Hello,

We are the automation team of a farm-machinery group. We build our own welding cells, about 20 a year. We need a floor-mounted welding positioner with a detachable welding table, and a driverless vehicle that brings the table and takes it away. Welders now wait for the crane each time a frame has to be turned.

The frames are up to 3.0 m long and 0.6 m wide, and weigh up to 400 kg. Their centre of mass lies up to 1.4 m from the table's docking face. The positioner must turn a frame full circle, half a turn in 70 s or less, and tilt it up to 80 degrees above level. With the deck level, its height must adjust by at least 350 mm. Our clamping tools fit 28 mm holes on a diagonal 100 mm grid in 12 mm plate.

Changing tables must need no tools, even if the vehicle stops 8 mm to one side. A parked table stands by itself. Table and vehicle pass gates 1.3 m wide, on level concrete. Docked, the station may take up 6.3 x 1.6 m of floor. It must weigh under 3.2 t, because we move it on one truck.

The hall has spatter and grinding dust. We can supply 400 V three-phase at 16 A, 24 V, and air at 6 bar. The table must carry 500 A of welding current. Losing power or air must never drop or release the work. Gaps at turning parts must be finger-safe to ISO 13857.

Our maker is a plate and sheet-metal fabricator. Its mill takes plates up to about 1.3 m, but no finished weldments. Parts and labour should stay below 95,000 euros a station.

Regards,
Automation team

## Design

**1. The overhang sets the loads**

- I allow 575 kg for the table, centred 1.37 m out. With the work, the coupling carries (400 × 1.40 + 575 × 1.37) × 9.81 = 13.2 kN m.
- The tilt pin lies 0.92 m behind the docking face. With 645 kg for head and plates, it sees (975 × 2.3 + 645 × 0.7) × 9.81 = 26.4 kN m. I design for 27.
- A post under the far end would remove this moment, but it would block the vehicle and the tilt.

**2. Lifting without tipping the deck**

- A vertical slide needs guide seats milled on a finished column, which this maker can't do. A boom needs only bored plates.
- On a plain boom, the lift drive would carry the overhang too: 27 + 1,620 kg × 9.81 × 0.84 m = 40 kN m. The deck would also tip with every degree of lift.
- So two links run parallel to the 1,100 mm boom and hold the head's angle. The lift drive then sees at most 1,620 × 9.81 × 1.1 = 17.5 kN m, plus the boom's own weight.
- At the worst pose, boom fully up and deck 11 degrees below level, a link carries about 100 kN of thrust. Plate of 25 × 144 mm buckles at π²EI/L² = 321 kN; 15 mm plate would buckle at 69 kN.
- The boom is two 80 × 180 × 6 box tubes in S355, joined by two cross tubes.

**3. Oil for lift and tilt**

- Two slow axes of this torque would need large electric slewing drives. Catalogue cylinders cost less, so the price aim decides for oil.
- Lift: 125 mm bore and 56 mm rod pull 245 kN at 250 bar. On an arm of at least 195 mm that gives 47.8 kN m.
- Tilt: two cylinders of 100 mm bore pull 134 kN each on rockers. From 12 degrees below level to 80 above, their arms are at least 165 mm: 2 × 134 × 0.165 = 44 kN m against 27.
- A holding valve on each cylinder is the brake. A prop secures the boom for service.

**4. Turning without play**

- A four-point slewing ring rated at 60 kN m carries the faceplate.
- The table's centre hangs about 0.3 m below the axis: 575 × 9.81 × 0.3 = 1.7 kN m.
- Two worm gearmotors of 0.25 kW drive the ring through 420 × 112/18 = 2,613:1. With half lost in the worms, they give 2 × 1.73 × 2,613 × 0.5 = 4.5 kN m.
- One drive would turn the table, but the 0.4 mm of tooth play would show at the torch. Two drives are biased against each other. The bias comes off the 4.5 kN m and has still to be set.

**5. A coupling that holds on springs**

- Eight zero-point clamps are locked by springs at 8 kN, boosted by air to 28 kN and opened by air.
- With the deck level, the springs hold 26 kN m about the lower rest pads. At the worst angle of rotation they hold 17.8 kN m.
- Four clamps, the top and bottom pairs, would hold 16 kN × (0.740 + 0.092) m = 13.3 kN m with the deck level. That leaves no margin.
- One pin centres, one is relieved and six only pull, so the fit isn't overdetermined. Two tapered guide pins catch 13 mm aside.

**6. A deep, light table**

- The deck is 3,400 × 680 × 12 mm, left bare for the welding current.
- Windowed side frames 503 mm deep keep weight off the overhang. The lower chords carry 13.2 / 2 / 0.443 = 15 kN each. At a bolt hole that is 15,000 / (46.5 × 12) = 27 MPa.
- Four legs with lockable castors stand outside the vehicle's path. They hang 100 mm above the floor when docked, and are pinned 80 mm lower for driving and parking.

**7. A vehicle that fits between the legs**

- It is 680 mm wide over its panels and has four castors and two sprung hub drives. Loaded, it weighs about 1,305 kg, of which the drives' springs take about 230. With the frame's centre of mass at 1.4 m, a rear castor carries about 300 kg, against 350. Nearer centres load it more: at 1.0 m it carries (1,075 / 2 + (400 × 0.45 + 575 × 0.08) / 1.16) / 2 = 366 kg. Stronger castors are needed, sized for the nearest centre, which the buyer has yet to name.
- Two 8 kN lifting columns raise 975 kg, or 9.6 kN. Their pads float on rubber, so the table can follow its guide pins.

**8. Lines that cross three moving joints**

- Motor cables, sensor cable, air and welding earth pass through bushes in both cross tubes, with a bow for slack.
- A rotary union with a slip ring takes air and signals to the faceplate. Two 300 A brushes on a copper ring take the welding current.
- The far tilt cylinder's hoses loop back over the oil tank to follow its swing.

**Making 20 a year**

- Plates and sheets are laser-cut, and folded where needed. At 20 a year, dies and castings wouldn't pay.
- Pivot plates are bored before welding and aligned on mandrels. The longest, the link, is 1,244 mm and fits the mill. Tabs and slots place the stands and lugs.
- The head's front plate and the table's end plate are milled loose, then screwed and dowelled on, so no weld warps their seats.
- Box tubes and bars are sawn. Pins and bronze bushes are turned, the long shafts ground, the pinions hobbed and hardened.
- Bought: cylinders, power unit, slewing ring, gearmotors, clamps, rotary union, hub drives, columns, battery, controller and scanners.

**Assembly and service**

1. Weld stands and lugs to the floor plate. Set in the lift cylinder, boom, tilt cylinders and rockers, then push in the main shafts.
2. Build the head on the bench with drives, ring and guard. Pin it to boom and links.
3. Fit the faceplate, then the clamp plate with its lines already laid.
4. Fit power unit and connector panel, lay the lines, bleed the oil and lower the hood.
5. Build table and vehicle, then dock.

For service, a vented hatch opens on to the power unit. The rocker bushes' outer grease points are piped to the rear panel.

**Check against the brief**

- Frame 3.0 × 0.6 m: met, deck 3.4 × 0.68 m. Hole grid: met, except for 36 diagonal holes left out at the ribs and the deck's two seams.
- 400 kg at 1.4 m: met by calculation for lift, tilt, rotation and coupling.
- Full circle: met once the boom is raised; at docking height the table's castors can touch the floor. Half a turn: met, 1,380 / 2,613 rpm gives 57 s.
- Tilt to 80 degrees: met once the boom is a degree above its docking angle; the cylinders reach 90.5. There a rocker passes only 1.4 mm under the hood's roof, so a dented hood would rub; the controller must stop at 80, which leaves 46 mm.
- Level height: met, about 400 mm. The boom's 910 mm applies only without the table, whose legs meet the floor first.
- Table change without tools: met. The clamps open by air. Pins with star grips and hand nuts hold the four feet, which stand lower for driving and parking, and higher again once docked; plain bolts would need a key and a spanner. Under a parked table, a rear foot's pin is sheared at 283 × 9.81 / (2 × 113) = 12 MPa. The pins may be pulled only while the table is docked, since a parked leg would drop 80 mm. A hand-tight nut can work loose, so each pin needs a longer end with a spring clip; until it has one, all four must be checked at every table change. Docking 8 mm aside: to be tested. Shearing all eight rubber mounts that far takes 8 × 55 × 8 = 3.5 kN. But the guide pins push 1.43 m ahead of the mounts' centre, from which these stand about 0.61 m, so the table turns: 3.5 / (1 + (1.43 / 0.61)²) = 0.54 kN. Through tapers sloping 1 in 4, with friction of 0.2, that takes 0.54 × 0.45 / (1 − 0.25 × 0.2) = 0.26 kN of the wheels' 1.4 kN at peak. The far clamps, 0.54 m from the rest pads that touch first, are then up to 8 / 1.43 × 0.54 = 3 mm open. Pulling the table straight takes 3.5 × 1.43 = 5 kN m, against the springs' 17.8, but the clamps must be shown to catch at 3 mm.
- Parked table stands alone: met on a level floor with its feet lowered. A rear castor then carries 975 × 0.58 / 2 = 283 kg, against 350. With the frame centred under 0.63 m it would be overloaded too.
- Gates: met, 1.13 m with the castors swivelled outward.
- Floor space: met, 5.62 × 1.40 m without the supply cabinet, which still has to be drawn and placed. Nine M20 anchors hold the floor plate; their pull has to be worked out for the hall's slab. Mass: estimated at 2.7 t, to be weighed.
- Supply: met, 4.6 + 2 × 0.8 = 6.2 A on the 400 V side. 24 V: about 7 A plus the motors' brakes, for the buyer to confirm. Air: the clamps need the full 6 bar to open, so the pressure at them has to be tested.
- 500 A: met by rating; heating to be tested.
- Loss of power or air: met by calculation, but the springs alone have a margin of only 1.35. Each clamp's self-locking slides must be guaranteed to hold 12 kN without air: 17.8 × 12 / 8 = 26.7 kN m, twice the load. Holding valves and the motors' brakes hold the axes.
- Finger gaps: met round the ring and its pinions, 3 mm. Missed at the hood's slot, where the links pass 8 mm from the sides, and along the open linkage; there the pendant's hold-to-run buttons have to protect the hand. These leave the other hand free, so the cell's fence and light curtain must keep everyone, the pendant's user too, out of reach of both while an axis moves. Their distance has to be worked out from the cell's plan and the axes' stopping times.
- Spatter and dust: missed at the hood's slot, which stays open. The hoses under it need spatter sleeves, but lie only 2 mm apart, so wider lanes have to be laid out for them. The hatch's vents are 8 mm wide and would let sparks in to the power unit, so three filters of knitted steel wire cover them. Magnets hold the filters, and one lifts off to show the oil level. Cooling with the filters is to be tested. The vehicle misses too: its fans draw dust in through open 9 mm holes, so the inlet panel needs a filter mat.
- Cost: not costed; parts and labour must be priced against the 95,000 euros before release. Catalogue cylinders, laser-cut plate and unmachined weldments serve it.

The vehicle has two limits. Its castors stand only 320 mm apart, so it must slow down in bends. With the frame's centre of mass 0.1 m above the deck, that of the loaded vehicle lies about (400 × 1.2 + 575 × 0.9 + 330 × 0.25) / 1,305 = 0.83 m up. With the castors swivelled 38 mm inward, it tips at 9.81 × (0.160 − 0.038) / 0.83 = 1.4 m/s² sideways. Its controller has to be set to half of that, 0.7 m/s², or 0.84 m/s in a bend of 1 m radius. Until docked, the table's feet must stay lowered, 20 mm off the floor, to stop it tipping. Its traction suits level floors, and short ramps only without a table, whose lowered feet would touch.

The model that follows still lacks these changes. All of them hold up its release:

1. Settle the clamps' guarantee, the anchors' pull, the drives' bias and the cost.
2. Draw fence, hose sleeves, supply cabinet, pin clips, vehicle filter and stronger castors.
3. Test docking, heating, cooling, air pressure and tipping.

design.py (build123d, millimetres) builds the pieces and their assembly, and ends with product, the parts list, where each made piece names the folder of its shop programs. Its other words: bodies: what moves as one, the first standing still; joins: how the copies of a body hold; joints: a tree, each at 0 in the pose drawn; after: joints that move first; holds_by: the pair that keeps a setting, or hand, or load; stops: copies that meet at the end of a range; loops: pins that close a linkage; couples: gears, screws, belts and cables; springs: their two ends; cables: drawn only; order: each copy with the way it comes from, and how far; show: about six seconds of the product at work; stands: false if it is held, hung or bolted down; mounted: what a wall, door or bench holds; comes_out: pulls right out; carries: the load of its use; yearly: how many are made in a year; spec: the ratings, loads, sizes and flows of such a product; drives: what moves each axis; tools: tool points with their payload; unit: two parts of one bought reducer or screw; tolerances: datums, sizes and fits that matter, by piece. Part 1 of 5:

FILE: design.py
"""Three-axis boom positioner with a docking welding table and its transport vehicle."""
import math
from functools import cache

from build123d import *


# ---------------------------------------------------------------- common sizes
PLATE, SHEET = 25, 3
RUN, END_PLAY, LEAD_IN = 0.06, 0.5, 1  # off a running pin, along a pin, at each mouth
PRESS, CLOSE_IN = 0.09, 0.07  # a bush is s6 outside and E6 inside, as in ISO 4379: its bore closes in as it is pressed
SLOT_PLAY, TUBE_PLAY = 0.3, 1.5  # tab in slot; box tube in a plate, where it lies against two sides
JIG_PLAY = 0.2  # added to bores that are welded in line on a mandrel
DRIVE_FIT = 0.02  # n6 in H7, on standard bushes and pads
CLEAR = {3: 3.4, 4: 4.5, 6: 6.6, 8: 9, 10: 11, 12: 13.5, 16: 17.5}  # ISO 273 medium
PITCH = {3: 0.5, 4: 0.7, 6: 1, 8: 1.25, 10: 1.5, 12: 1.75, 16: 2}
SOCKET_HEAD = {3: (5.5, 2.5), 4: (7, 3), 6: (10, 5), 8: (13, 6), 10: (16, 8), 12: (18, 10), 16: (24, 14)}  # ISO 4762: head, key
BUTTON_HEAD = {4: (7.6, 2.2, 2.5), 6: (10.5, 3.3, 4), 8: (14, 4.4, 5), 10: (17.5, 5.5, 6)}  # ISO 7380: head, height, key
SHOULDER_SCREW = {16: (24, 11, 8, 12, 18)}  # ISO 7379: head, its height, key, thread, its length
SUNK_HEAD = 2.24  # ISO 10642: head over thread
M16_SINK = (26, 17)  # counterbore: diameter, depth
M12_SINK = (20, 13)
TOOLING_D = 8  # holes that hold a plate on the mill

S355, S235, ALLOY, SHAFTING, BRONZE = "structural steel S355", "mild steel S235", "alloy steel 42CrMo4", "hardened shaft steel", "phosphor bronze"
YELLOW, OLIVE, ORANGE = "#9a9a10 paint", "#5c5c14 paint", "#b85c00 paint"
GREY, DARK, SILVER = "#5c5e5c paint", "#303230 paint", "#9496a8 paint"

# ---------------------------------------------------------------- linkage, (x, z) seen from the front
PIVOT = (1788, 368)
BOOM_L, BOOM_ANGLE = 1100, 40
LEVER, LEVER_ANGLE = 255, 248  # from the tilt pin to the link pin; the rocker repeats it
TILT_ARM, TILT_ARM_ANGLE = 250, 310  # rocker arm of the tilt cylinder
LIFT_ARM, LIFT_ARM_ANGLE = 270, -35  # boom arm of the lift cylinder, from the boom's line
ANCHOR_Z, LIFT_ANCHOR_X, TILT_ANCHOR_X = 115, 1130, 775  # cylinder pins on the floor plate
AXIS_Z = 1200
LIFT_RANGE, TILT_RANGE = [-33.5, 30], [-41, 79]  # 910 mm of height, down to 30 mm under the bare clamp plate; a limit switch ends the tilt
MAIN_D, TILT_D, LINK_D, EYE_D = 80, 70, 60, 50  # pins

# ---------------------------------------------------------------- base
FLOOR_OUTLINE = [(392, 175), (270, 250), (270, 600), (376, 695), (1935, 695), (2200, 480), (2215, 380)]  # one half
FLOOR_WINDOW = (530, 675, 245)  # from, to, half width
FLOOR_SIDE_WINDOW = (910, 1110, 70, 255)
FLOOR_ANCHORS, ANCHOR_HOLE = [(305, 465), (2150, 465)], 22  # for M20 anchors
HEEL_ANCHORS, LUG_ANCHOR = [(2010, 95), (2010, 205)], (975, 0)  # they take the pull of the stands and the lift lugs
INNER_TOE, OUTER_TOE, STAND_HEEL, STAND_R, STAND_TOOLING = 540, 240, (270, 40), 75, [(-150, -290), (20, -150)]
STAND_THROAT, STAND_WINDOW, HOSE_ARCH = (162, -163, -85), (63, -238, 110), (-282, 100, 60)  # ways for the eye pins and the hoses
LUG_R, LUG_HEEL, KEEPER_AT, KEEPER_PAIR, KEEPER_T, LUG_KEEPER_ANGLE = 45, 130, 58, 14, 6, 215
TAB, STAND_TABS, LUG_TAB = (80, 20), (-160, 170), -40  # stands and lugs stand in slots of the floor plate
PROP, PROP_FOOT, PROP_STOWED = (40, 20), (915, 55, 30), (2155, 66)  # service prop; its foot lug: x, z, half its base; where it is kept
HOOD_NOSE, HOOD_CREST, HOOD_H, NOSE_H = 618, 1440, 525, 122
HOOD_Y, SLOT_Y, SLOT_END, SLOT_LIP, LIP_RELIEF = 617, 290, 1856, 70, 30
HOOD_REAR = [(1937, HOOD_Y), (2094, 473), (2130, 334)]
INNER_WALL_END = 1465  # the rockers swing behind it
FOOT_L, FOOT_W, FOOT_T, FOOT_PITCH, FOOT_X = 312, 62, 5, 324, 774
HATCH, HATCH_LAP, HATCH_T = [(900, 70), (1660, 70), (1660, 470), (1450, 470), (900, 200)], 20, 2  # in the far wall, over the power unit
VENTS, VENT, VENT_PITCH, VENT_COUNT = [(1050, 140), (1540, 140), (1540, 390)], (8, 80), 20, 10  # the first row lies over the tank's sight glass
SPARK_FILTER, FILTER_MAGNET_AT = (250, 100, 12), 108  # one over each row of vents; its magnets sit beside the slots
PENDANT, PENDANT_AT, PENDANT_GLAND, PENDANT_MAGNET = (80, 220, 55), (1800, 360), (40, 70), (25, 5)  # parked on the far wall
GREASE_POINTS = [(-215, 60), (215, 60)]  # on the panel, for the rocker bushes
PANEL_X, PANEL_W, PANEL_H, PANEL_T, PANEL_FOOT, PANEL_LAP = 2124, 500, 400, 4, 55, 20  # connector panel
DUCT, GLAND, GLAND_STEP, DRIVER_HOLE = (140, 115), (32, 12, 36, 28), 50, 14  # its folded top; gland: thread, its length, flats, height
PANEL_SCREWS, EARTH_SCREW = [(-32, y) for y in (-232, 0, 232)], (2040, -290)
SOCKETS, SOCKET_BODY, SOCKET_HOLES = [(-60, 310), (40, 310)], (36, 84), (32, 104)  # size 16B, (y, z) on the panel
EARTH_SOCKET, STOP_BUTTON, AIR_VALVE, BOARD_AT = (130, 330), (-170, 330), (-170, 200), (160, 200)
EARTH_SOCKET_D, EARTH_SOCKET_HOLES, STOP_HOLE, AIR_INLET_D, AIR_VALVE_HOLES = 32, 50, 22.3, 14, 60
BOARD, BOARD_HOLES, BOARD_T, STANDOFF = (110, 80), (100, 70), 1.6, (4.2, 12)
FIRST_CHANNEL, CHANNEL_STEP = -27, 13  # terminals along the board
PACK_AT, PACK_AXIS, PACK_HOLES = (1250, 522), 92, (50, 90)  # power unit in the far cheek
MANIFOLD, PACK_FLANGE, PACK_FLANGE_PITCH, BLOCK_H, BLOCK_PITCH = (80, 160, 180), (156, 8), 135, 60, 124
TANK, TANK_WALL, TANK_FLANGE, STRAINER = (170, 176, 325), 2, (110, 12), (36, 90, 64)  # strainer: diameter, length, how far below the pump
TRAY, TRAY_HOLES, BUFFER = (810, 130, 8), (770, 90), (30, 20)

# ---------------------------------------------------------------- boom, rockers and links
BEAM_Y, BEAM_W, BEAM_H, BEAM_WALL, BEAM_SET = 205, 80, 180, 6, 55
FORK_T, FORK_R, FORK_TAIL, FORK_H = 15, 85, 190, 150
FORK_GAP = BEAM_W - 2 * BEAM_WALL - 2 * FORK_T
FORK_YS = (BEAM_Y - FORK_GAP / 2 - FORK_T, BEAM_Y + FORK_GAP / 2)
HEEL_HUB_L = FORK_GAP  # the heel plates go in singly, each against a wall of the beam; the hub is dressed to fit between them
BEAM_IN, BEAM_OUT = BEAM_Y - BEAM_W / 2, BEAM_Y + BEAM_W / 2
EAR_SLOT, LEVER_SLOT = 115, 300  # from the tilt pin, where the head swings into the beam
CAP_T, CAP_CUT, CAP_SCREWS = BEAM_WALL, 46, [(-52, 32), (-52, -32)]
TORQUE_TUBE, TIE_TUBE = (275, 140, 8), (745, 100, 6)  # from the pivot, size, wall
CABLE_WAYS, CABLE_WAY_D = [(y, z) for y in (-112, 112) for z in (-20, 20)], 25
CABLE_BUSH = (21, 30, 2, 6)  # bore, flange, its thickness, length
PROP_LUG = (40, 170, 15, 16)  # width, reach below the boom's line, thickness, thread
MAIN_BUSH = (MAIN_D, 90, 15, 100, 8)  # bore, seat, length, flange, flange thickness
TILT_BUSH = (TILT_D, 80, 12, 90, 6)
LINK_BUSH = (LINK_D, 70, PLATE, 76, 8.5)
LINK_Y, LINK_R, LINK_SLOT = 257, 72, (206, 25, 18, 56)  # slot: from the head pin, off the line, width, length
ROCKER_Y, ROCKER_GAP, ROCKER_R, ROCKER_HUB = 291, 75, 55, (120, 10)
ROCKER_OUT = ROCKER_Y + PLATE + ROCKER_GAP
CYLINDER_Y = ROCKER_Y + PLATE + ROCKER_GAP / 2
STAND_YS = (FORK_YS[0] - MAIN_BUSH[4] - END_PLAY - PLATE, ROCKER_OUT + PLATE + MAIN_BUSH[4] + END_PLAY)
SHAFT_L = STAND_YS[1] + PLATE - STAND_YS[0]
SPACER_Y = FORK_YS[1] + FORK_T + MAIN_BUSH[4] + END_PLAY
SPACER_D, SPACER_L = 96, ROCKER_Y - MAIN_BUSH[4] - END_PLAY - SPACER_Y
WASHER_D = 80
STUD_BOSS, STUD_BEVEL, STUD_FILLET = 80, 6, 2
STUD_Y = LINK_Y - END_PLAY
STUD_L = ROCKER_Y + PLATE - STUD_Y
LINK_SHAFT_L = 2 * (LINK_Y + PLATE + END_PLAY)
LUG_GAP, PIN_THREAD = 55, 18
GREASE_AT, CROSS_D, NIPPLE_THREAD, NIPPLE_HOLE = 20, 4, (8, 1, 8), 12  # thread: size, pitch, depth
# greaseways: off the axis, in which end (1 is the outer one), depth of the cross hole; those of the main shaft open into the hubs
SHAFT_GREASE, TILT_GREASE = ((GREASE_AT, 1, 54), (30, 0, 54)), ((GREASE_AT, 1, BEAM_W / 2 - CAP_T),)
LINK_GREASE = tuple((GREASE_AT, end, 17) for end in (1, 0))
LIFT_CYLINDER = (125, 56, 145, 585, 280)  # bore, rod, tube, closed length, stroke; the ends of its stroke stop the boom
TILT_CYLINDER = (100, 56, 115, 825, 450)  # their strokes limit only the head's angle to the floor
CYLINDER_EYE, CYLINDER_NECK, CYLINDER_BASE, PISTON_L, GLAND_L = 90, 60, 33, 60, 73
VALVE, VALVE_BACK, VALVE_HOLES, VALVE_PAD = (70, 56, 40), 53, 46, 8  # holding valve
HOSE_LOOP_X = 1020  # where the far tilt cylinder's hoses turn back
ENCODER_L, ENCODER_HOLES, MAGNET, ENCODER_GAP = 70, 52, (10, 3), 2
BRACKET_WEB, BRACKET_FOOT, BRACKET_W, BRACKET_SCREWS = 118, 165, 70, [(-147, -18), (-147, 18)]
LIMIT_R, LIMIT_CAM, LIMIT_SWITCH = 77, (14, 6), (12, 80, 1.5)  # cam: width, thickness; switch: thread, length, gap

# ---------------------------------------------------------------- head
HEAD_Y = BEAM_Y - PLATE / 2
SLEEVE_L = LINK_Y - LINK_BUSH[4] - END_PLAY - HEAD_Y - PLATE
FRONT_X, FRONT_R, FRONT_EAR_R, FRONT_CHIN = 149, 380, 115, (255, 767)
FRONT_T, FACE_T, SEAT_DEPTH, SEAT_ROOM = 30, 30, 3, 6  # both plates have a milled seat whose wall centres the slewing ring
HEAD_X = FRONT_X + FRONT_T
FRONT_SCREW_ZS, FRONT_DOWEL_Z = (1162, 1132, 985, 900, 830), 942  # into the milled edges of the head sides, so that no weld warps the seat
FRONT_SINK, FRONT_THREAD = M12_SINK[1] + SEAT_DEPTH, 34
HEAD_TOP, HEAD_BOTTOM, HEAD_BOSS_R, LINK_BOSS_R = 1180, 795, 80, 70
HEAD_EAR, HEAD_NAPE, HEAD_THROAT, HEAD_BELLY = (912, 1200, 35), (795, 1232, -60), (955, 922, -62), (735, 745, -60)
HEAD_TUBE_AT, HEAD_TUBE, HEAD_HATCH = (462, 933), (220, 8), 180
COVER_D, COVER_T, COVER_PCD = 285, 5, 250
COVER_TAB = [(446, 1146), (446, 1039), (559, 1039)]
HEAD_CABLE_HOLE = (345, 1125, CABLE_WAY_D)
MODULE, RING_TEETH, PINION_TEETH, BACKLASH = 6, 112, 18, 0.4
PINION_Y = MODULE * (RING_TEETH + PINION_TEETH) / 2
RING_H, RING_STEP, RING_NECK, RING_PLAY = 64, 9, 19, 0.1  # four-point slewing ring
RING_X = FRONT_X + SEAT_DEPTH - RING_H - RING_STEP
RING_BORE, RING_RACE, RING_NECK_D, RING_INNER_PCD, RING_OUTER_PCD, RING_SCREWS, FACE_SCREWS = 440, 550, 646, 490, 610, 24, 16
PINION_X, PINION_W, PINION_BORE, PINION_RECESS, PINION_KEY = 100, 45, 40, (56, 10), (12, 23.3, 0.6)  # DIN 6885 key 12 x 8
PINION_WASHER = (52, 4)
KEYWAY_W = PINION_KEY[0] + 0.1  # D10, the free fit of DIN 6885: the biased drives keep each key on one flank
GUARD_R, GUARD_EAR_R, GUARD_ARC, GUARD_EAR_ARC = 375, 110, 146, 210
GUARD_GAP, GUARD_POST, GUARD_PCD = 3, (16, 22), 720  # to the faceplate and to the ring's neck (ISO 13857); post: diameter, thread length
RING_GREASE = [(0, RING_INNER_PCD / 2), (0, MODULE * RING_TEETH / 2)]  # for the raceway and the teeth
GEAR_PILOT, GEAR_FLANGE, GEAR_SCREWS = 130, (210, 15), (164, 76)
WORM_OFFSET, WORM_BACK, MOTOR_SEAT, MOTOR_D, MOTOR_L, MOTOR_LEANS = 40, 75, 130, 124, 252, (-10, 0)
GEAR_RATIO = 420
UNION_HOLE, UNION_PCD, UNION_ROTOR_PCD = 100, 122, 72
BRUSH_R, BRUSH_ANGLES, BRUSH_HOLE, BRUSH_HOLES = 168, (-125, -55), 42, 58
EARTH_RING, EARTH_RING_PCD = (240, 380, 5), 262
FACE_D = 690
FACE_HOLE, HAND_HOLE, AIR_GROOVE, APRON_W = 50, 110, (24, 16), 550  # the faceplate's apron backs the lower clamps
END_W, END_BOTTOM = 670, 615  # outline of the clamp plate and of the table's end plate
END_T, CLAMP_PITCH = 25, 355
# Table and workpiece hang 13.2 kN m on the coupling. At any angle of rotation it holds 17.8 kN m on the clamps' springs alone, and 62 boosted.
# Places on it, (y, z) from the axis, each with its mirror image. The three lower pairs of clamps lie behind the deck and the side frames
CLAMP_ROWS = [(CLAMP_PITCH / 2, CLAMP_PITCH / 2), (225, -106), (80, -194), (204, -470)]
REST_ROWS, GUIDE_ROW, CONTACT_ROW = [(315, -200), (240, -562)], (80, -540), (125, 45)
CLAMP_PLATE_ROWS = [(75, 230), (265, -10), (140, -35), (215, -215), (245, -380), (115, -440), (135, -555)]
CLAMP, CLAMP_BODY, CLAMP_SCREW_PCD, CLAMP_MOUTH = (138, 14), (104, 39), 122, 1.5  # zero-point module size 138
CLAMP_PIN_D, DOWEL, DOWEL_AT, SENSOR_D, SENSOR_L, SENSOR_AT = 40, (8, 40), 100, 18, 30, (-110, -110)
DOCK_GAP, SPOT_DEPTH, SPOT_D = 2, 2, 30  # pins, rest pads and earth contacts bear on bare spot faces
REST_PAD, EARTH_CONTACT = (25, 8, 12, 10), (24, 16)  # DIN 6321 A: head, its height, shank, its length; contact: thread, plunger
GUIDE, GUIDE_BUSH, GUIDE_PLAY, GUIDE_ROOM = (40, 50, 6, 25), (32, 48), 0.6, 40  # pin: straight, taper, tip, shank; it catches 13 mm aside. Bush DIN 179
FACE_X = END_T + DOCK_GAP + PLATE
FACE_REAR = FACE_X + FACE_T
GUARD_X = FACE_REAR + GUARD_GAP

# ---------------------------------------------------------------- table, (x, z) seen from the front
DECK_L, DECK_W, DECK_Z, TABLE_T, DECK_END_L = 3400, 680, 1100, 12, 1100
GRID, GRID_HOLE, GRID_ROWS = 100, 28, 7  # welding table system 28, diagonal grid
RIBS = (100, 300, 500, 700, 900, DECK_END_L, 1400)  # from either end
RIB_T, RIB_H, RIB_TIP, RIB_TAB = 10, 40, (320, 8), (80, 220)  # the tabs show in the deck
CHORD, FRAME_Y, GIRDER_Y, FRAME_BOTTOM, WINDOW_R, SCALLOP_R = 60, 198, 115, 585, 15, 18
DECK_UNDER = DECK_Z - TABLE_T
SILL, LINTEL = FRAME_BOTTOM + CHORD, DECK_UNDER - CHORD
FRAME_OUTLINE = [(0, DECK_UNDER), (-2062, DECK_UNDER), (-2098, FRAME_BOTTOM), (0, FRAME_BOTTOM)]
FRAME_WINDOWS = [[(-60, LINTEL), (-324, LINTEL), (-324, SILL), (-60, SILL)],
                 [(-444, LINTEL), (-824, LINTEL), (-824, SILL), (-560, SILL), (-444, SILL + 40)],
                 [(-884, LINTEL), (-1354, LINTEL), (-1390, SILL), (-884, SILL)],
                 [(-1414, LINTEL), (-2004, LINTEL), (-2032, SILL), (-1450, SILL)]]
GIRDER_OUTLINE = [(-1348, DECK_UNDER), (-3400, DECK_UNDER), (-3400, 925), (-2780, 770), (-2050, 745), (-1440, 675), (-1386, 675)]
GIRDER_WINDOWS = [[(-1414, LINTEL), (-2004, LINTEL), (-2020, 812), (-1440, 738)],
                  [(-2070, LINTEL), (-2640, LINTEL), (-2640, 892), (-2086, 820)],
                  [(-2790, LINTEL), (-3335, LINTEL), (-3335, 982), (-2790, 911)]]
BAR = 30
THROUGH_BARS = [(-1388, 980), (-1412, 730), (-2038, 995), (-2052, 815)]  # these pass through the girders
CROSS_BARS = [(-384, 950), (-854, 830), (-854, 615), (-1422, 615), (-2010, 615)]
NOSE_BARS = [(-3370, 955), (-3370, 1040)]
END_BAR, END_BAR_SCREWS = (625, 1000), [(-BAR / 2, z) for z in range(680, 1000, 100)]
END_SCREW_ZS, END_DOWEL_Z, TOP_BAR_YS = (930, 830, 655), 955, (-165, -55, 55, 165)  # the end plate is milled loose and screwed on, so that no weld warps it
END_ROWS, END_ROW_PITCH, END_HOLE = [(82, 1411, 8), (150, 955, 5)], 42.5, 16  # y, top hole, holes
CLAMP_PIN_L, CLAMP_PIN_PILOT, CLAMP_PIN_FLANGE, PULL_PLAY = 34, (25, 4), 48, 0.6  # one pin centres, one is relieved, the others only pull
VEHICLE_X, SUPPORT_X, CONE_Y, CONE = -1425, 580, 160, (36, 2, 6, 14)  # cone: foot, its height, tip, whole height; it catches 15 mm aside
SADDLE_W, TIE_PLATE_AT = 110, (-490, 633)
BRACKET_T, LEG_BRACKET_W, LEG_Y, LEG_NOSE = 8, 110, 465, (50, 70)  # nose: reach beyond the leg, height
FRONT_BRACKET = (-2715, GIRDER_Y + TABLE_T, 775, 1020, 716)  # x, mounting face, bottom, top, top of the leg
REAR_BRACKET = (-384, FRAME_Y + TABLE_T, 595, 915, 570)
BRACKET_BOLTS, LATTICE = (56, 30), 22  # bolts: apart, from the ends; width of the lattice's bars
LEG, LEG_SLEEVE, LEG_POST, LEG_PLUG_T = (80, 4), (88.9, 3.2, 90), (70, 4, 260), 20  # tube, wall, length
LEG_FOOT, LEG_FOOT_Z, LEG_PIN_Z, LEG_DROP = (104, 110, 10), 255, 55, 80  # the feet are pinned LEG_DROP lower to park the table; they have no joint
LEG_PIN, LEG_PIN_HOLE = (12, 90, 10, 16), 12.5  # shoulder, its length, thread, its length: the nut seats on the shoulder, not on the tubes
LEG_GRIP = (40, 16)  # star grip of the pin and of its nut: diameter, height
LEG_RELIEF, LEG_STOP_Z, LEG_SLOT = 8, 165, 7  # the leg ends above the post's weld; a screw in a slot stops the foot at either hole
CASTOR_D, CASTOR_W, CASTOR_H, CASTOR_TRAIL, CASTOR_PLATE, CASTOR_HOLES = 125, 37, 155, 38, (85, 100, 3), (60, 80)  # EN 12532
CASTOR_HUB, CASTOR_RACE, CASTOR_CROWN, CASTOR_PEDAL = 44, 64, 14, (95, 36)  # pedal: reach, width

# ---------------------------------------------------------------- vehicle, about its own middle
SKIN, CHASSIS_T, WEB_T, TRAVEL = 2, 8, 5, 3000
HALF_W, SIDE_END, CORNER, NOSE_X = 340, 790, (825, 300), 860
SEAM_X, SEAM, DECK_END_X, SLOPE_X, LID_SLOPE, VEHICLE_H = 447, 4, 711, 740, 10, 405
FLOOR_Z, WAIST_Z, FLANGE, END_PANEL_TOP, FACET_TOP = 57, CASTOR_H, 34, 380, 386
SKIRT_BOTTOM, SKIRT_TOP, SKIRT_BEVEL, SKIRT_RISE_X, BAND_TOP = 35, 125, 20, 660, 125
SKIRT_SCREW, SKIRT_WASHER, SKIRT_LUG = (383, 65), (30, 2.5, 10.5), (40, 20)
BUMPER_T, BUMPER_X, RIB_X, END_RIB_T, BAND_ARM = 20, 700, 812, 6, (460, 314)
CHASSIS_INSET, DRIVE_WALL_Y, LOWER_WEB_XS, UPPER_WEB_XS = 6, 182, (435, 700), (SEAM_X - WEB_T / 2, 715)
CASTOR_Y, CASTOR_WELL = 160, 215
WHEEL_D, WHEEL_W, WHEEL_Y, HUB_FLANGE, HUB_PILOT, HUB_HOLES = 200, 55, 227, (90, 10), (40, 4), 66
WHEEL_WELL, WELL_X, WHEEL_TRAVEL, HUB_ACCESS = (290, 81), 20, 10, (32, 14)  # each wheel swings 10 mm up and down; holes for its cable and its screws
ARM_Y, ARM_T, ARM_PIVOT, ARM_TAIL, ARM_DISC_R, ARM_EYE_R = 200, 15, 200, (165, 17), 43, 30  # swing arm, from the wheel's axis
ARM_BOLT, ARM_BOSS_D, ARM_BUSH, ARM_BUSH_PRESS, PIVOT_LUG_W = (16, 100), 36, (22, 16, 28, 3), 0.05, 60  # ISO 7379; bush: seat, length, flange, its thickness
SPRING_X, SPRING, SPRING_SEAT = -150, (5, 40, 15, 196, 130), (50, 10)  # wire, outside, coils, free, fitted: 650 N, or 1140 N on the wheel
SPRING_SLEEVE, SPRING_WASHER, SPRING_ROD, SPRING_ROOM = (25, 5), (44, 4, 13.5), 270, 3  # the rod is long enough to wind the spring down
SUPPORT, SUPPORT_Z, SUPPORT_RANGE, PAD, PAD_Y = (250, 620, 100, 5), 455, [-45, 35], (220, 120), 180  # width, length, height, wall
CONE_SHANK = (16, 10)
PAD_MOUNT, PAD_MOUNT_PITCH = (50, 20), 150  # the pads float on rubber, so that the table follows its guide pins 10 mm aside and 5 mm up or down
COLUMN, COLUMN_TOP, COLUMN_FOOT, COLUMN_HOLES, RAM, RAM_HOLES, ACCESS_D = 140, 390, (200, 10), 170, 116, 80, 22
LID_SCREW, DECK_SCREW_X, END_LID_SCREW = (395, 316), (-25, 25), (726, 316)
HANDLE_X, HANDLE, HANDLE_CUP, HANDLE_HOLES = 240, (42, 120), (30, 86, 16), 103
GRILLE_X, GRILLE_Z, GRILLE_PITCH, GRILLE_HOLES, GRILLE_D = 82.5, 300, 15, 10, 9
FAN, FAN_HOLES = (120, 38), 105
ROUND_XS, BUTTON_X, FITTING_Z, LAMP_Z = (275, 365), 525, 316, 335
ROUND_FITTING, LAMP = (85, 8, 56, 30), (30, 8, 22, 30)  # head, its height, thread, its length
SCANNER_AT, SCANNER_D, SCANNER_HOLES = (765, -270), 84, 50
BATTERY, BATTERY_X, CONTROLLER, CONTROLLER_X, CONTACTS = (300, 260, 230), -235, (260, 260, 200), 235, (140, 90, 22)

UP, DOWN, NEAR, FAR, FRONT, REAR = (0, 0, 1), (0, 0, -1), (0, -1, 0), (0, 1, 0), (-1, 0, 0), (1, 0, 0)
SIDES = (-1, 1)
BOTTOM = (Align.CENTER, Align.CENTER, Align.MIN)
TOP = (Align.CENTER, Align.CENTER, Align.MAX)


# ---------------------------------------------------------------- helpers
def polar(radius, angle, about=(0, 0)):
    return about[0] + radius * math.cos(math.radians(angle)), about[1] + radius * math.sin(math.radians(angle))


def around(diameter, count, start=0):
    return [polar(diameter / 2, start + 360 * k / count) for k in range(count)]


def corners(length, width):
    return [(i * length / 2, j * width / 2) for i in SIDES for j in SIDES]


def shift(points, dx, dy=0):
    return [(x + dx, y + dy) for x, y in points]


def mirrored(half):
    """A closed outline from its half at +y."""
    return [*half, *[(x, -y) for x, y in half[::-1]]][::-1]


def pairs(*points):
    return [(side * x, y) for x, y in points for side in SIDES]


def filled(edges):
    face = Face(Wire(edges))
    return face if face.normal_at().Z > 0 else -face


def window(points, radius=WINDOW_R):
    outline = filled(Wire.make_polygon(points).edges())
    return outline.fillet_2d(radius, outline.vertices())


def belt(*wheels):
    """The face inside a belt laid counter-clockwise round (x, y, r). r = 0 is a corner; at a negative r the belt runs inside the wheel."""
    runs = []
    for a, b in zip(wheels, wheels[1:] + wheels[:1]):
        span = Vector(b[0] - a[0], b[1] - a[1])
        out = span.normalized().rotate(Axis.Z, -math.degrees(math.acos((a[2] - b[2]) / span.length)))
        runs.append(Edge.make_line(Vector(a[:2]) + out * a[2], Vector(b[:2]) + out * b[2]))
    turns = [Edge.make_tangent_arc(come @ 1, come % 1, go @ 0) for come, go in zip(runs, runs[1:] + runs[:1]) if (come @ 1 - go @ 0).length > 1e-6]
    return filled(runs + turns)


def folded(points, side, radii=None, t=SHEET):
    """The section of a bent sheet. One face follows the points, the metal lies to their left (side 1) or right; radii are inside radii."""
    points, skins = [Vector(p) for p in points], []
    ways = [(b - a).normalized() for a, b in zip(points, points[1:])]
    lefts = [way.rotate(Axis.Z, 90) * side for way in ways]
    for depth in (0, t):
        at, edges = points[0] + lefts[0] * depth, []
        for k, radius in enumerate(radii or [t] * (len(points) - 2)):
            outside = ways[k].cross(ways[k + 1]).Z * side > 0
            back = (radius + t * outside) * math.tan(math.radians(ways[k].get_angle(ways[k + 1])) / 2)
            start, end = points[k + 1] - ways[k] * back + lefts[k] * depth, points[k + 1] + ways[k + 1] * back + lefts[k + 1] * depth
            edges += [Edge.make_line(at, start), Edge.make_tangent_arc(start, ways[k], end)]
            at = end
        skins.append([*edges, Edge.make_line(at, points[-1] + lefts[-1] * depth)])
    cut_ends = [Edge.make_line(p, p + left * t) for p, left in ((points[0], lefts[0]), (points[-1], lefts[-1]))]
    return filled(skins[0] + skins[1] + cut_ends)


def gear(teeth, backlash=0):
    """Involute outline, 20 degrees, with a tooth on +x. Under the base circle the flank is the path of the hob's rounded corner."""
    pitch_r, pressure, step = MODULE * teeth / 2, math.radians(20), 360 / teeth
    base, root, tip = pitch_r * math.cos(pressure), pitch_r - 1.25 * MODULE, pitch_r + MODULE
    involute = lambda angle: math.tan(angle) - angle
    half = lambda r: math.degrees((math.pi * MODULE - 2 * backlash) / 4 / pitch_r + involute(pressure) - involute(math.acos(min(base / r, 1))))
    flank = [(r, half(r)) for r in (max(base, root) + (tip - max(base, root)) * (k / 5) ** 1.5 for k in range(6))]
    curves, edges = [flank], []
    if root < base:
        nose, fillet_path = 0.2 * MODULE, []
        corner = math.pi * MODULE / 4 + backlash / 2 - 1.25 * MODULE * math.tan(pressure) - nose * math.tan(math.pi / 4 - pressure / 2)
        for s in (0.4 * MODULE * k for k in range(7)):
            p = Vector(s, root + nose) + Vector(s, root + nose - pitch_r).normalized() * nose
            fillet_path.append((p.length, step / 2 - math.degrees((corner - s) / pitch_r + math.atan2(p.X, p.Y))))
        curves.insert(0, [*fillet_path, flank[0]])
    for at in (k * step for k in range(teeth)):
        foot = curves[0][0][1]
        edges += [Edge.make_spline([Vector(polar(r, at + side * angle)) for r, angle in curve]) for curve in curves for side in SIDES]
        edges.append(Edge.make_three_point_arc(*[polar(tip, at + side * half(tip)) for side in (-1, 0, 1)]))
        edges.append(Edge.make_three_point_arc(*[polar(root, a) for a in (at + foot, at + step / 2, at + step - foot)]))
    return filled(edges)


def mouths(part, *diameters):
    """The rims of the bores of these diameters."""
    return part.edges().filter_by(GeomType.CIRCLE).filter_by(lambda e: e.is_closed and any(abs(2 * e.radius - d) < 0.01 for d in diameters))


def ends(part):
    return part.edges().group_by(Axis.Z)[0] + part.edges().group_by(Axis.Z)[-1]


def sunk(size):
    """Sizes of a countersunk hole for ISO 10642."""
    return dict(radius=CLEAR[size] / 2, counter_sink_radius=SUNK_HEAD * size / 2, counter_sink_angle=90)


def on(points, z):
    return [(x, y, z) for x, y in points]


def facing(way, y, x=0, z=0, angle=0):
    """Stands a plate in the side view with its +x at angle; its thickness runs from y toward the viewer (way -1) or away (1)."""
    along, up = polar(1, angle)
    return Location(Plane((x, y, z), (along, 0, up), (0, way, 0)))


def both(y, t, x=0, z=0, angle=0):
    """The near and the far plate of a pair whose inner faces lie at y, both the same way round."""
    return [facing(-1, -y, x, z, angle), facing(-1, y + t, x, z, angle)]


def outward(y, x=0, z=0, angle=0, way=1):
    """The near and the far place at y, with +z pointing away from the middle (way -1: toward it)."""
    return [facing(side * way, side * y, x, z, angle) for side in SIDES]


def crosswise(x, y=0, z=0, way=1):
    """Stands a plate across the machine; its thickness runs from x toward the rear (way -1: the front)."""
    return Location(Plane((x, y, z), (0, way, 0), (way, 0, 0)))


def shifted(places, points, z=0):
    return [at * Pos(x, y, z) for at in places for x, y in points]


def screws(places, points, z, under=False):
    """Screws at the points of each placed piece, with their heads on its height z."""
    return [at * Pos(x, y, z) * Rot(180 * under, 0, 0) for at in places for x, y in points]


# ---------------------------------------------------------------- standard parts
@cache
def make_socket_screw(d, length):
    head, key = SOCKET_HEAD[d]
    with BuildPart() as screw:
        Cylinder(head / 2, d, align=BOTTOM)
        Cylinder(d / 2, length, align=TOP)
        with BuildSketch(Plane.XY.offset(d)):
            RegularPolygon(key / 2, 6, major_radius=False)
        extrude(amount=-0.55 * d, mode=Mode.SUBTRACT)
    return screw.part


@cache
def make_button_screw(d, length):
    head, height, key = BUTTON_HEAD[d]
    with BuildPart() as screw:
        Cone(head / 2, 0.7 * key, height, align=BOTTOM)
        Cylinder(d / 2, length, align=TOP)
        with BuildSketch(Plane.XY.offset(height)):
            RegularPolygon(key / 2, 6, major_radius=False)
        extrude(amount=-0.6 * height, mode=Mode.SUBTRACT)
    return screw.part


@cache
def make_sunk_screw(d, length):
    with BuildPart() as screw:
        Cone(d / 2, SUNK_HEAD * d / 2, (SUNK_HEAD - 1) * d / 2, align=TOP)
        Cylinder(d / 2, length, align=TOP)
        with BuildSketch():
            RegularPolygon(0.32 * d, 6, major_radius=False)
        extrude(amount=-0.4 * d, mode=Mode.SUBTRACT)
    return screw.part


@cache
def make_round(d, length, bore=0):
    """Dowels, magnets, standoffs and sawn tube."""
    with BuildPart() as piece:
        Cylinder(d / 2, length, align=BOTTOM)
        if bore:
            Hole(bore / 2)
    return piece.part


def make_box_tube(width, height, wall, length):
    with BuildPart() as tube:
        with BuildSketch(Plane.YZ):
            RectangleRounded(width, height, 2 * wall)
            RectangleRounded(width - 2 * wall, height - 2 * wall, wall, mode=Mode.SUBTRACT)
        extrude(amount=length / 2, both=True)
    return tube.part


# ---------------------------------------------------------------- base
TIP = polar(BOOM_L, 180 - BOOM_ANGLE, PIVOT)
ROCKER_PIN, LINK_PIN, TILT_EYE = polar(LEVER, LEVER_ANGLE, PIVOT), polar(LEVER, LEVER_ANGLE, TIP), polar(TILT_ARM, TILT_ARM_ANGLE, PIVOT)
LIFT_EYE = polar(LIFT_ARM, LIFT_ARM_ANGLE - BOOM_ANGLE, PIVOT)
PIN_PAIR = [(0, -KEEPER_PAIR), (0, KEEPER_PAIR)]
HOOD_PROFILE = [(HOOD_NOSE, PLATE), (HOOD_NOSE, NOSE_H), (HOOD_CREST, HOOD_H), (HOOD_REAR[-1][0], HOOD_H)]
HOOD_FEET = [(FOOT_X + k * FOOT_PITCH, side * (HOOD_Y + FOOT_W / 2)) for side in SIDES for k in range(4)]
BUFFERS = [(PACK_AT[0] + x, PACK_AT[1] + y) for x, y in corners(*TRAY_HOLES)]
TAB_SLOTS = [(PIVOT[0] + x, side * (y + PLATE / 2)) for x in STAND_TABS for y in STAND_YS for side in SIDES]
TAB_SLOTS += [(x + LUG_TAB, y + side * (LUG_GAP + PLATE) / 2) for x, y in ((LIFT_ANCHOR_X, 0), (TILT_ANCHOR_X, -CYLINDER_Y), (TILT_ANCHOR_X, CYLINDER_Y)) for side in SIDES]
PROP_EYE = polar(PROP_LUG[1] - PROP_LUG[0] / 2, 270 - BOOM_ANGLE, polar(TIE_TUBE[0], 180 - BOOM_ANGLE, PIVOT))
PROP_L = round(math.dist(PROP_EYE, PROP_FOOT[:2]))
PROP_SCREWS = around(PROP_L, 2, 90)
HATCH_SCREWS = [tuple(edge @ 0.5)[:2] for edge in window(HATCH).outer_wire().offset_2d(HATCH_LAP / 2).edges()]
PENDANT_MAGNETS = around(PENDANT[1] / 2, 2, 90)
FILTER_MAGNETS = around(2 * FILTER_MAGNET_AT, 2)


@cache
def make_floor_plate():
    x0, x1, y0, y1 = FLOOR_SIDE_WINDOW
    with BuildPart() as plate:
        with BuildSketch() as outline:
            Polygon(*mirrored(FLOOR_OUTLINE), align=None)
            with Locations((sum(FLOOR_WINDOW[:2]) / 2, 0)):
                Rectangle(FLOOR_WINDOW[1] - FLOOR_WINDOW[0], 2 * FLOOR_WINDOW[2], mode=Mode.SUBTRACT)
            with Locations(*[((x0 + x1) / 2, side * (y0 + y1) / 2) for side in SIDES]):
                Rectangle(x1 - x0, y1 - y0, mode=Mode.SUBTRACT)
            fillet(outline.vertices(), 15)
            with Locations(*TAB_SLOTS):
                Rectangle(TAB[0] + SLOT_PLAY, PLATE + SLOT_PLAY, mode=Mode.SUBTRACT)
        extrude(amount=PLATE)
        with Locations(*shift(PROP_SCREWS, *PROP_STOWED)):
            Hole(PROP_LUG[3] / 2)
        with Locations(*on([*mirrored(FLOOR_ANCHORS + HEEL_ANCHORS), LUG_ANCHOR], PLATE)):
            Hole(ANCHOR_HOLE / 2)
        with Locations(*on(HOOD_FEET + BUFFERS + shift(PANEL_SCREWS, PANEL_X) + [EARTH_SCREW], PLATE)):
            Hole(8 / 2)
    return plate.part


@cache
def make_stand(inner):
    """Its long foot spreads the pull of the cylinders over the floor plate."""
    foot, (heel, heel_h) = PLATE - PIVOT[1], STAND_HEEL
    with BuildPart() as stand:
        with BuildSketch():
            add(belt((-(INNER_TOE if inner else OUTER_TOE), foot, 0), (heel, foot, 0), (heel, foot + heel_h, 0), *[STAND_THROAT] * (not inner), (0, 0, STAND_R)))
            with Locations(*[(x, foot) for x in STAND_TABS]):
                Rectangle(*TAB, align=(Align.CENTER, Align.MAX))
            if inner:
                with Locations(STAND_WINDOW[:2]):
                    Circle(STAND_WINDOW[2] / 2, mode=Mode.SUBTRACT)
                with Locations((HOSE_ARCH[0], foot)):
                    RectangleRounded(HOSE_ARCH[1], 2 * HOSE_ARCH[2], 25, mode=Mode.SUBTRACT)
        extrude(amount=PLATE)
        Hole((MAIN_D + JIG_PLAY) / 2)
        chamfer(mouths(stand, MAIN_D + JIG_PLAY), LEAD_IN)
        with Locations((0, -KEEPER_AT)):
            Hole(6 / 2)
        with Locations(*STAND_TOOLING):
            Hole(TOOLING_D / 2)
    return stand.part


@cache
def make_lug():
    foot = PLATE - ANCHOR_Z
    with BuildPart() as lug:
        with BuildSketch():
            add(belt((-LUG_HEEL, foot, 0), (LUG_R, foot, 0), (0, 0, LUG_R)))
            with Locations((LUG_TAB, foot)):
                Rectangle(*TAB, align=(Align.CENTER, Align.MAX))
        extrude(amount=PLATE)
        Hole((EYE_D + JIG_PLAY) / 2)
        chamfer(mouths(lug, EYE_D + JIG_PLAY), LEAD_IN)
        with Locations(polar(KEEPER_AT, LUG_KEEPER_ANGLE)):
            Hole(6 / 2)
    return lug.part


@cache
def make_prop_foot():
    _, height, half = PROP_FOOT
    with BuildPart() as foot:
        extrude(belt((-half, PLATE - height, 0), (half, PLATE - height, 0), (0, 0, PROP_LUG[0] / 2)), PROP_LUG[2])
        Hole(PROP_LUG[3] / 2)
    return foot.part


@cache
def make_prop():
    """For work under the boom it is screwed between the prop lug and its foot, at docking height."""
    with BuildPart() as prop:
        with BuildSketch():
            SlotCenterToCenter(PROP_L, PROP[0], rotation=90)
        extrude(amount=PROP[1])
        with Locations(*PROP_SCREWS):
            Hole(CLEAR[PROP_LUG[3]] / 2)
    return prop.part


@cache
def make_hood_top():
    """Both slopes, both noses and the roof in one sheet, with a lip at the end of the slot and a relief cut at either end of its bend."""
    with BuildPart() as top:
        with BuildSketch(Plane.XZ):
            add(folded(HOOD_PROFILE, -1))
        extrude(amount=HOOD_Y, both=True)
        with BuildSketch():
            Polygon(*mirrored([(0, HOOD_Y), *HOOD_REAR]), align=None)
            Rectangle(2 * (SLOT_END + 4 * SHEET), 2 * SLOT_Y, mode=Mode.SUBTRACT)
            with Locations((SLOT_END + 2 * SHEET, 0)):
                SlotOverall(2 * (SLOT_Y + LIP_RELIEF), 4 * SHEET, rotation=90, mode=Mode.SUBTRACT)
        extrude(amount=HOOD_H, mode=Mode.INTERSECT)
        with BuildSketch(Plane.XZ):
            add(folded([(SLOT_END, HOOD_H - SLOT_LIP), (SLOT_END, HOOD_H), (SLOT_END + 4 * SHEET, HOOD_H)], -1))
        extrude(amount=SLOT_Y - 2 * SHEET, both=True)
    return top.part


@cache
def make_hood_wall(end, hatch=False):
    with BuildPart() as wall:
        with BuildSketch() as outline:
            Polygon(*HOOD_PROFILE[:3], (end, HOOD_H), (end, PLATE), align=None)
            fillet([v for v in outline.vertices() if v.X < end and v.Y > PLATE], 2 * SHEET)
            add(folded(HOOD_PROFILE, -1), mode=Mode.SUBTRACT)
            if hatch:
                add(window(HATCH), mode=Mode.SUBTRACT)
        extrude(amount=SHEET, dir=UP)
        if hatch:
            with Locations(*HATCH_SCREWS):
                Hole(4 / 2)
    return wall.part


@cache
def make_hatch():
    with BuildPart() as hatch:
        with BuildSketch():
            add(window(HATCH))
            offset(amount=HATCH_LAP)
            with Locations(*VENTS), GridLocations(VENT_PITCH, 0, VENT_COUNT, 1):
                SlotOverall(VENT[1], VENT[0], rotation=90, mode=Mode.SUBTRACT)
        extrude(amount=HATCH_T)
        with Locations(*HATCH_SCREWS):
            Hole(CLEAR[4] / 2)
    return hatch.part


@cache
def make_spark_filter():
    """Knitted steel wire behind a perforated face. It is lifted off by hand."""
    with BuildPart() as spark_filter:
        Box(*SPARK_FILTER, align=BOTTOM)
        with BuildSketch(Plane.XY.offset(SPARK_FILTER[2])):
            with GridLocations(10, 10, 19, 8):
                Circle(6 / 2)
        extrude(amount=-2, mode=Mode.SUBTRACT)
        with Locations(*FILTER_MAGNETS):
            Hole(PENDANT_MAGNET[0] / 2 + 0.1, PENDANT_MAGNET[1])
    return spark_filter.part


@cache
def make_hood_rear():
    (x0, y0), (x1, y1) = HOOD_REAR[:2]
    start = polar(SHEET, math.degrees(math.atan2(y1 - y0, x1 - x0)), (x0, y0))
    with BuildPart() as wall:
        extrude(folded(mirrored([start, *HOOD_REAR[1:]]), 1), HOOD_H - SHEET - PLATE)
        with BuildSketch(Plane.YZ.offset(HOOD_REAR[-1][0])):
            RectangleRounded(PANEL_W - 2 * PANEL_LAP, 2 * (PANEL_H - PANEL_LAP), 10)
        extrude(amount=-SHEET, mode=Mode.SUBTRACT)
    return wall.part


@cache
def make_hood_foot():
    with BuildPart() as foot:
        Box(FOOT_L, FOOT_W, FOOT_T, align=BOTTOM)
        Hole(CLEAR[8] / 2)
    return foot.part


PANEL_FACE = Plane((0, 0, 0), FAR, REAR)
SOCKET_SCREWS = corners(*SOCKET_HOLES)
EARTH_SOCKET_SCREWS, AIR_VALVE_SCREWS = around(EARTH_SOCKET_HOLES, 2), around(AIR_VALVE_HOLES, 2, 90)
GLAND_FACE = PANEL_FACE.offset(-DUCT[0])
GLANDS = [(y, PIVOT[1] - PLATE + math.copysign(GLAND_STEP / 2, z)) for y, z in CABLE_WAYS]


@cache
def make_panel():
    """Its top is folded into a duct, whose front wall carries the glands that relieve the moving cables."""
    with BuildPart() as panel:
        with BuildSketch(Plane.XZ):
            add(folded([(-PANEL_FOOT, 0), (0, 0), (0, PANEL_H), (-DUCT[0], PANEL_H), (-DUCT[0], PANEL_H - DUCT[1])], 1, t=PANEL_T))
        extrude(amount=PANEL_W / 2, both=True)
        with Locations(*PANEL_SCREWS):
            Hole(CLEAR[8] / 2, PANEL_T)
        with Locations(*on(PANEL_SCREWS, PANEL_H)):
            Hole(DRIVER_HOLE / 2, PANEL_T)
        with Locations(GLAND_FACE), Locations(*GLANDS):
            Hole((GLAND[0] + SLOT_PLAY) / 2, PANEL_T)
        with BuildSketch(PANEL_FACE):
            with Locations(*SOCKETS):
                RectangleRounded(*SOCKET_BODY, 2)
                with Locations(*SOCKET_SCREWS):
                    Circle(4 / 2)
            with Locations(EARTH_SOCKET):
                Circle(EARTH_SOCKET_D / 2)
                with Locations(*EARTH_SOCKET_SCREWS):
                    Circle(4 / 2)
            with Locations(STOP_BUTTON):
                Circle(STOP_HOLE / 2)
            with Locations(AIR_VALVE):
                Circle(AIR_INLET_D / 2)
                with Locations(*AIR_VALVE_SCREWS):
                    Circle(CLEAR[4] / 2)
            with Locations(BOARD_AT), Locations(*corners(*BOARD_HOLES)):
                Circle(STANDOFF[0] / 2)
            with Locations(PENDANT_GLAND):
                Circle((GLAND[0] + SLOT_PLAY) / 2)
            with Locations(*GREASE_POINTS):
                Circle(NIPPLE_THREAD[0] / 2)
        extrude(amount=-PANEL_T, mode=Mode.SUBTRACT)
    return panel.part


@cache
def make_gland():
    thread, thread_l, flats, height = GLAND
    with BuildPart() as gland:
        with BuildSketch():
            RegularPolygon(flats / 2, 6, major_radius=False)
        extrude(amount=0.7 * height)
        Cylinder(thread / 2, height, align=BOTTOM)
        Cylinder(thread / 2, thread_l, align=TOP)
        Hole(CABLE_BUSH[0] / 2)
    return gland.part


@cache
def make_ring_lug():
    """DIN 46234, M8, 4 to 6 square millimetres."""
    with BuildPart() as lug:
        extrude(belt((0, 0, 7), (13, 0, 3)), 1)
        with Locations((13, 0, 3)):
            Cylinder(3, 6, rotation=(0, 90, 0))
        Hole(8.4 / 2)
    return lug.part


@cache
def make_board():
    with BuildPart() as board:
        Box(*BOARD, BOARD_T, align=BOTTOM)
        with Locations(*corners(*BOARD_HOLES)):
            Hole(3.2 / 2)
    return board.part


@cache
def make_socket():
    with BuildPart() as socket:
        Box(SOCKET_HOLES[0] + 12, SOCKET_HOLES[1] + 12, 4, align=BOTTOM)
        with Locations((0, 0, -14)):
            Box(SOCKET_BODY[0] - 1, SOCKET_BODY[1] - 1, 42, align=BOTTOM)
        fillet(socket.edges().filter_by(Axis.Z), 3)
        with Locations((0, 0, 28)):
            Box(SOCKET_BODY[0] - 7, SOCKET_BODY[1] - 7, 14, align=TOP, mode=Mode.SUBTRACT)
        with Locations(*SOCKET_SCREWS):
            Hole(CLEAR[4] / 2)
    return socket.part


@cache
def make_earth_socket():
    with BuildPart() as socket:
        with BuildSketch():
            SlotOverall(EARTH_SOCKET_HOLES + 14, EARTH_SOCKET_D + 8)
        extrude(amount=4)
        Cylinder(EARTH_SOCKET_D / 2 - 0.5, 36)
        with Locations((0, 0, 18)):
            Hole(13 / 2, 25)
        with Locations(*EARTH_SOCKET_SCREWS):
            Hole(CLEAR[4] / 2)
    return socket.part


@cache
def make_stop_button():
    with BuildPart() as button:
        with BuildSketch(Plane.XZ):
            Polygon((0, -13), (11, -13), (11, 0), (15, 0), (15, 11), (12, 11), (12, 16), (20, 18), (20, 26), (15, 30), (0, 30), align=None)
        revolve(axis=Axis.Z)
    return button.part


@cache
def make_stop_contacts():
    with BuildPart() as block:
        Box(30, 40, 40, align=TOP)
        Hole(22 / 2, 13)
    return block.part


@cache
def make_pendant():
    """Emergency stop, and two hold-to-run buttons an axis. Its lead leaves at +y."""
    width, length, depth = PENDANT
    with BuildPart() as pendant:
        Box(*PENDANT, align=BOTTOM)
        fillet(pendant.edges().filter_by(Axis.Z), 12)
        with Locations(*PENDANT_MAGNETS):
            Hole(PENDANT_MAGNET[0] / 2 + 0.1, PENDANT_MAGNET[1])
        with Locations((0, (width - length) / 2, depth)):
            add(make_stop_button())
        with Locations((0, width / 2, depth)), GridLocations(34, 38, 2, 3):
            Cylinder(22 / 2, 4, align=BOTTOM)
    return pendant.part


@cache
def make_air_valve():
    with BuildPart() as valve:
        Box(66, AIR_VALVE_HOLES + 16, 24, align=TOP)
        with Locations((0, 0, -12)), GridLocations(22, 0, 3, 1):
            Box(18, AIR_VALVE_HOLES + 70, 20)
        Cylinder(AIR_INLET_D / 2 - 0.5, 18, align=BOTTOM)
        with Locations((0, 0, 18)):
            Hole(8 / 2, 16)
        with Locations(*AIR_VALVE_SCREWS):
            Hole(4 / 2, 12)
    return valve.part


@cache
def make_tray():
    with BuildPart() as tray:
        with BuildSketch():
            RectangleRounded(*TRAY[:2], 10)
        extrude(amount=TRAY[2])
        with Locations(*corners(*TRAY_HOLES), *corners(*PACK_HOLES)):
            Hole(CLEAR[8] / 2)
    return tray.part


@cache
def make_buffer(d, height, thread, stud):
    with BuildPart() as buffer:
        Cylinder(d / 2, height, align=BOTTOM)
        Cylinder(thread / 2, stud, align=TOP)
        with Locations((0, 0, height)):
            Hole(thread / 2, thread + 2)
    return buffer.part


PACK_LINE = Plane((0, 0, PACK_AXIS), FAR, REAR)
MOTOR_FACE, TANK_FACE = PACK_LINE.offset(MANIFOLD[0] / 2), PACK_LINE.reverse().offset(MANIFOLD[0] / 2)
PACK_SCREWS, BLOCK_SCREWS = corners(PACK_FLANGE_PITCH, PACK_FLANGE_PITCH), around(BLOCK_PITCH, 2, 90)


@cache
def make_pump():
    """Centre manifold with the gear pump, and a suction pipe down to the strainer on the tank's floor."""
    size, length, drop = STRAINER
    with BuildPart() as pump:
        Box(*MANIFOLD, align=BOTTOM)
        with Locations(*corners(*PACK_HOLES)):
            Hole(8 / 2, 16)
        with Locations(*on(BLOCK_SCREWS, MANIFOLD[2])):
            Hole(8 / 2, 13)
        with Locations(MOTOR_FACE), Locations(*PACK_SCREWS):
            Hole(CLEAR[8] / 2, MANIFOLD[0])
        with BuildSketch(TANK_FACE):
            RectangleRounded(70, 80, 15)
        extrude(amount=80)
        with Locations((-MANIFOLD[0] / 2 - 60, 0, PACK_AXIS)):
            Cylinder(16 / 2, drop, align=TOP)
            with Locations((20 - length / 2, 0, -drop)):
                Cylinder(size / 2, length, rotation=(0, 90, 0))
    return pump.part

@cache
def make_tank():
    """Filled with 7.5 l. The three rods draw 2.9 l, which leaves 50 mm of oil over the strainer."""
    width, height, length = TANK
    with BuildPart() as tank:
        Box(*TANK, align=BOTTOM)
        fillet(tank.edges().filter_by(Axis.Z), 8)
        with BuildSketch(Plane.XY.offset(TANK_FLANGE[1])):
            RectangleRounded(width - 2 * TANK_WALL, height - 2 * TANK_WALL, 8 - TANK_WALL)
        extrude(amount=length - TANK_FLANGE[1] - TANK_WALL, mode=Mode.SUBTRACT)
        with BuildSketch():
            RectangleRounded(TANK_FLANGE[0], 2 * STRAINER[2] + STRAINER[0] + 2, 8)
        extrude(amount=TANK_FLANGE[1], mode=Mode.SUBTRACT)
        with Locations(*PACK_SCREWS):
            Hole(8 / 2, TANK_FLANGE[1])
        with BuildSketch(Plane.XZ.offset(height / 2)):
            with Locations((40, 60), (-40, 60)):
                Circle(18)
        extrude(amount=25)
    return tank.part


@cache
def make_pump_motor():
    with BuildPart() as motor:
        with BuildSketch():
            RectangleRounded(PACK_FLANGE[0], PACK_FLANGE[0], 10)
        extrude(amount=PACK_FLANGE[1])
        with Locations(*PACK_SCREWS):
            Hole(CLEAR[8] / 2)
        with BuildSketch(Plane.XY.offset(PACK_FLANGE[1])):
            Circle(76)
            with PolarLocations(79, 24):
                Rectangle(12, 4)
        extrude(amount=207)
        with Locations((0, 0, 215)):
            Cylinder(86, 70, align=BOTTOM)
        with Locations((0, 90, 160)):
            Box(70, 60, 90)
    return motor.part


@cache
def make_valve_block():
    """Sub-plate with two 4/3 valves of size 6, each with two coils."""
    with BuildPart() as block:
        Box(MANIFOLD[0], MANIFOLD[1] - 16, BLOCK_H, align=BOTTOM)
        with Locations(*[(0, side * 28, BLOCK_H + 25) for side in SIDES]):
            Box(70, 46, 50)
            Cylinder(22, 200, rotation=(0, 90, 0))
        with Locations(*BLOCK_SCREWS):
            Hole(CLEAR[8] / 2)
    return block.part


# ---------------------------------------------------------------- boom, rockers, links and pins
@cache
def make_beam():
    with BuildPart() as beam:
        add(make_box_tube(BEAM_W, BEAM_H, BEAM_WALL, BOOM_L - 2 * BEAM_SET))
        for side, reach in ((1, EAR_SLOT), (-1, LEVER_SLOT)):
            with BuildSketch(Plane.XY.offset(side * BEAM_H / 2)):
                with Locations((-BOOM_L / 2, 0)):
                    SlotOverall(2 * reach + FORK_GAP, FORK_GAP)
            extrude(amount=-side * BEAM_WALL, mode=Mode.SUBTRACT)
    return beam.part


@cache
def make_fork_plate(bore, tapped=False):
    with BuildPart() as plate:
        with BuildSketch():
            Circle(FORK_R)
            Rectangle(FORK_TAIL, FORK_H, align=(Align.MIN, Align.CENTER))
        extrude(amount=FORK_T)
        Hole(bore / 2)
        chamfer(mouths(plate, bore), LEAD_IN)
        if tapped:
            with Locations(*CAP_SCREWS):
                Hole(6 / 2)
    return plate.part


@cache
def make_fork_cap():
    with BuildPart() as cap:
        with BuildSketch():
            Circle(FORK_R)
            split(bisect_by=Plane.YZ.offset(CAP_CUT), keep=Keep.BOTTOM)
        extrude(amount=CAP_T)
        with Locations(*on(CAP_SCREWS + PIN_PAIR, CAP_T)):
            CounterSinkHole(**sunk(6))
        with Locations((GREASE_AT, 0)):
            Hole(NIPPLE_HOLE / 2)
    return cap.part


@cache
def make_cross_tube(size, wall):
    with BuildPart() as tube:
        add(make_box_tube(size, size, wall, 2 * BEAM_IN))
        with BuildSketch(Plane.XZ):
            with Locations(*CABLE_WAYS):
                Circle(CABLE_WAY_D / 2)
        extrude(amount=size, both=True, mode=Mode.SUBTRACT)
    return tube.part


@cache
def make_cable_bush():
    bore, flange, flange_t, length = CABLE_BUSH
    with BuildPart() as bush:
        Cylinder(flange / 2, flange_t, align=BOTTOM)
        Cylinder(CABLE_WAY_D / 2, length, align=TOP)
        Hole(bore / 2)
    return bush.part


ENCODER_SCREWS = around(ENCODER_HOLES, 2, 90)


@cache
def make_lift_lever():
    at, size, wall = TORQUE_TUBE
    edge, eye = BEAM_H / 2 - 20, polar(LIFT_ARM, LIFT_ARM_ANGLE)
    with BuildPart() as lever:
        with BuildSketch():
            add(belt((-at - edge, edge, 20), (-at - edge, -edge, 20), (-100, -edge - 120, -100), (*eye, LUG_R), (0, 0, 70), (edge - at, edge, 20)))
            with Locations((TUBE_PLAY / 2 - at, -TUBE_PLAY / 2)):
                RectangleRounded(size + TUBE_PLAY, size + TUBE_PLAY, 2 * wall, mode=Mode.SUBTRACT)
        extrude(amount=PLATE)
        with Locations(eye):
            Hole(EYE_D / 2)
        chamfer(mouths(lever, EYE_D), LEAD_IN)
        with Locations(polar(LIFT_ARM - KEEPER_AT, LIFT_ARM_ANGLE), *ENCODER_SCREWS):
            Hole(6 / 2)
    return lever.part


@cache
def make_prop_lug():
    width, reach, t, hole = PROP_LUG
    top, eye = -TIE_TUBE[1] / 2, width / 2 - reach
    with BuildPart() as lug:
        extrude(belt((width / 2, top, 0), (-width / 2, top, 0), (0, eye, width / 2)), t)
        with Locations((0, eye)):
            Hole(hole / 2)
    return lug.part


ROCKER_TOOLING = [polar(r, TILT_ARM_ANGLE) for r in (90, 160)]


@cache
def make_rocker_plate(crank):
    """The inner plate is a bell crank that also carries the link's stud."""
    eye, stud = polar(TILT_ARM, TILT_ARM_ANGLE), polar(LEVER, LEVER_ANGLE)
    with BuildPart() as plate:
        extrude(belt((0, 0, STAND_R), *[(*stud, ROCKER_R)] * crank, (*eye, LUG_R)), PLATE)
        Hole(MAIN_BUSH[1] / 2)
        with Locations(eye):
            Hole(EYE_D / 2)
        if crank:
            with Locations(stud):
                Hole(STUD_BOSS / 2)
            chamfer(mouths(plate, STUD_BOSS), STUD_BEVEL)
        chamfer(mouths(plate, MAIN_BUSH[1], EYE_D), LEAD_IN)
        if not crank:
            with Locations(polar(TILT_ARM - KEEPER_AT, TILT_ARM_ANGLE)):
                Hole(6 / 2)
        with Locations(*ROCKER_TOOLING):
            Hole(TOOLING_D / 2)
    return plate.part


@cache
def make_link():
    along, off, width, length = LINK_SLOT
    with BuildPart() as link:
        with BuildSketch():
            add(belt((0, 0, LINK_R), (BOOM_L, 0, LINK_R)))
            with Locations((along, off)):
                SlotOverall(length, width, rotation=90, mode=Mode.SUBTRACT)
        extrude(amount=PLATE)
        with Locations((0, 0), (BOOM_L, 0)):
            Hole(LINK_BUSH[1] / 2)
        chamfer(mouths(link, LINK_BUSH[1]), LEAD_IN)
    return link.part


@cache
def make_bush(bore, seat, length, flange, flange_t):
    with BuildPart() as bush:
        Cylinder(flange / 2, flange_t, align=BOTTOM)
        Cylinder((seat + PRESS) / 2, flange_t + length, align=BOTTOM)
        Hole((bore + CLOSE_IN) / 2)
        chamfer(ends(bush), LEAD_IN)
    return bush.part
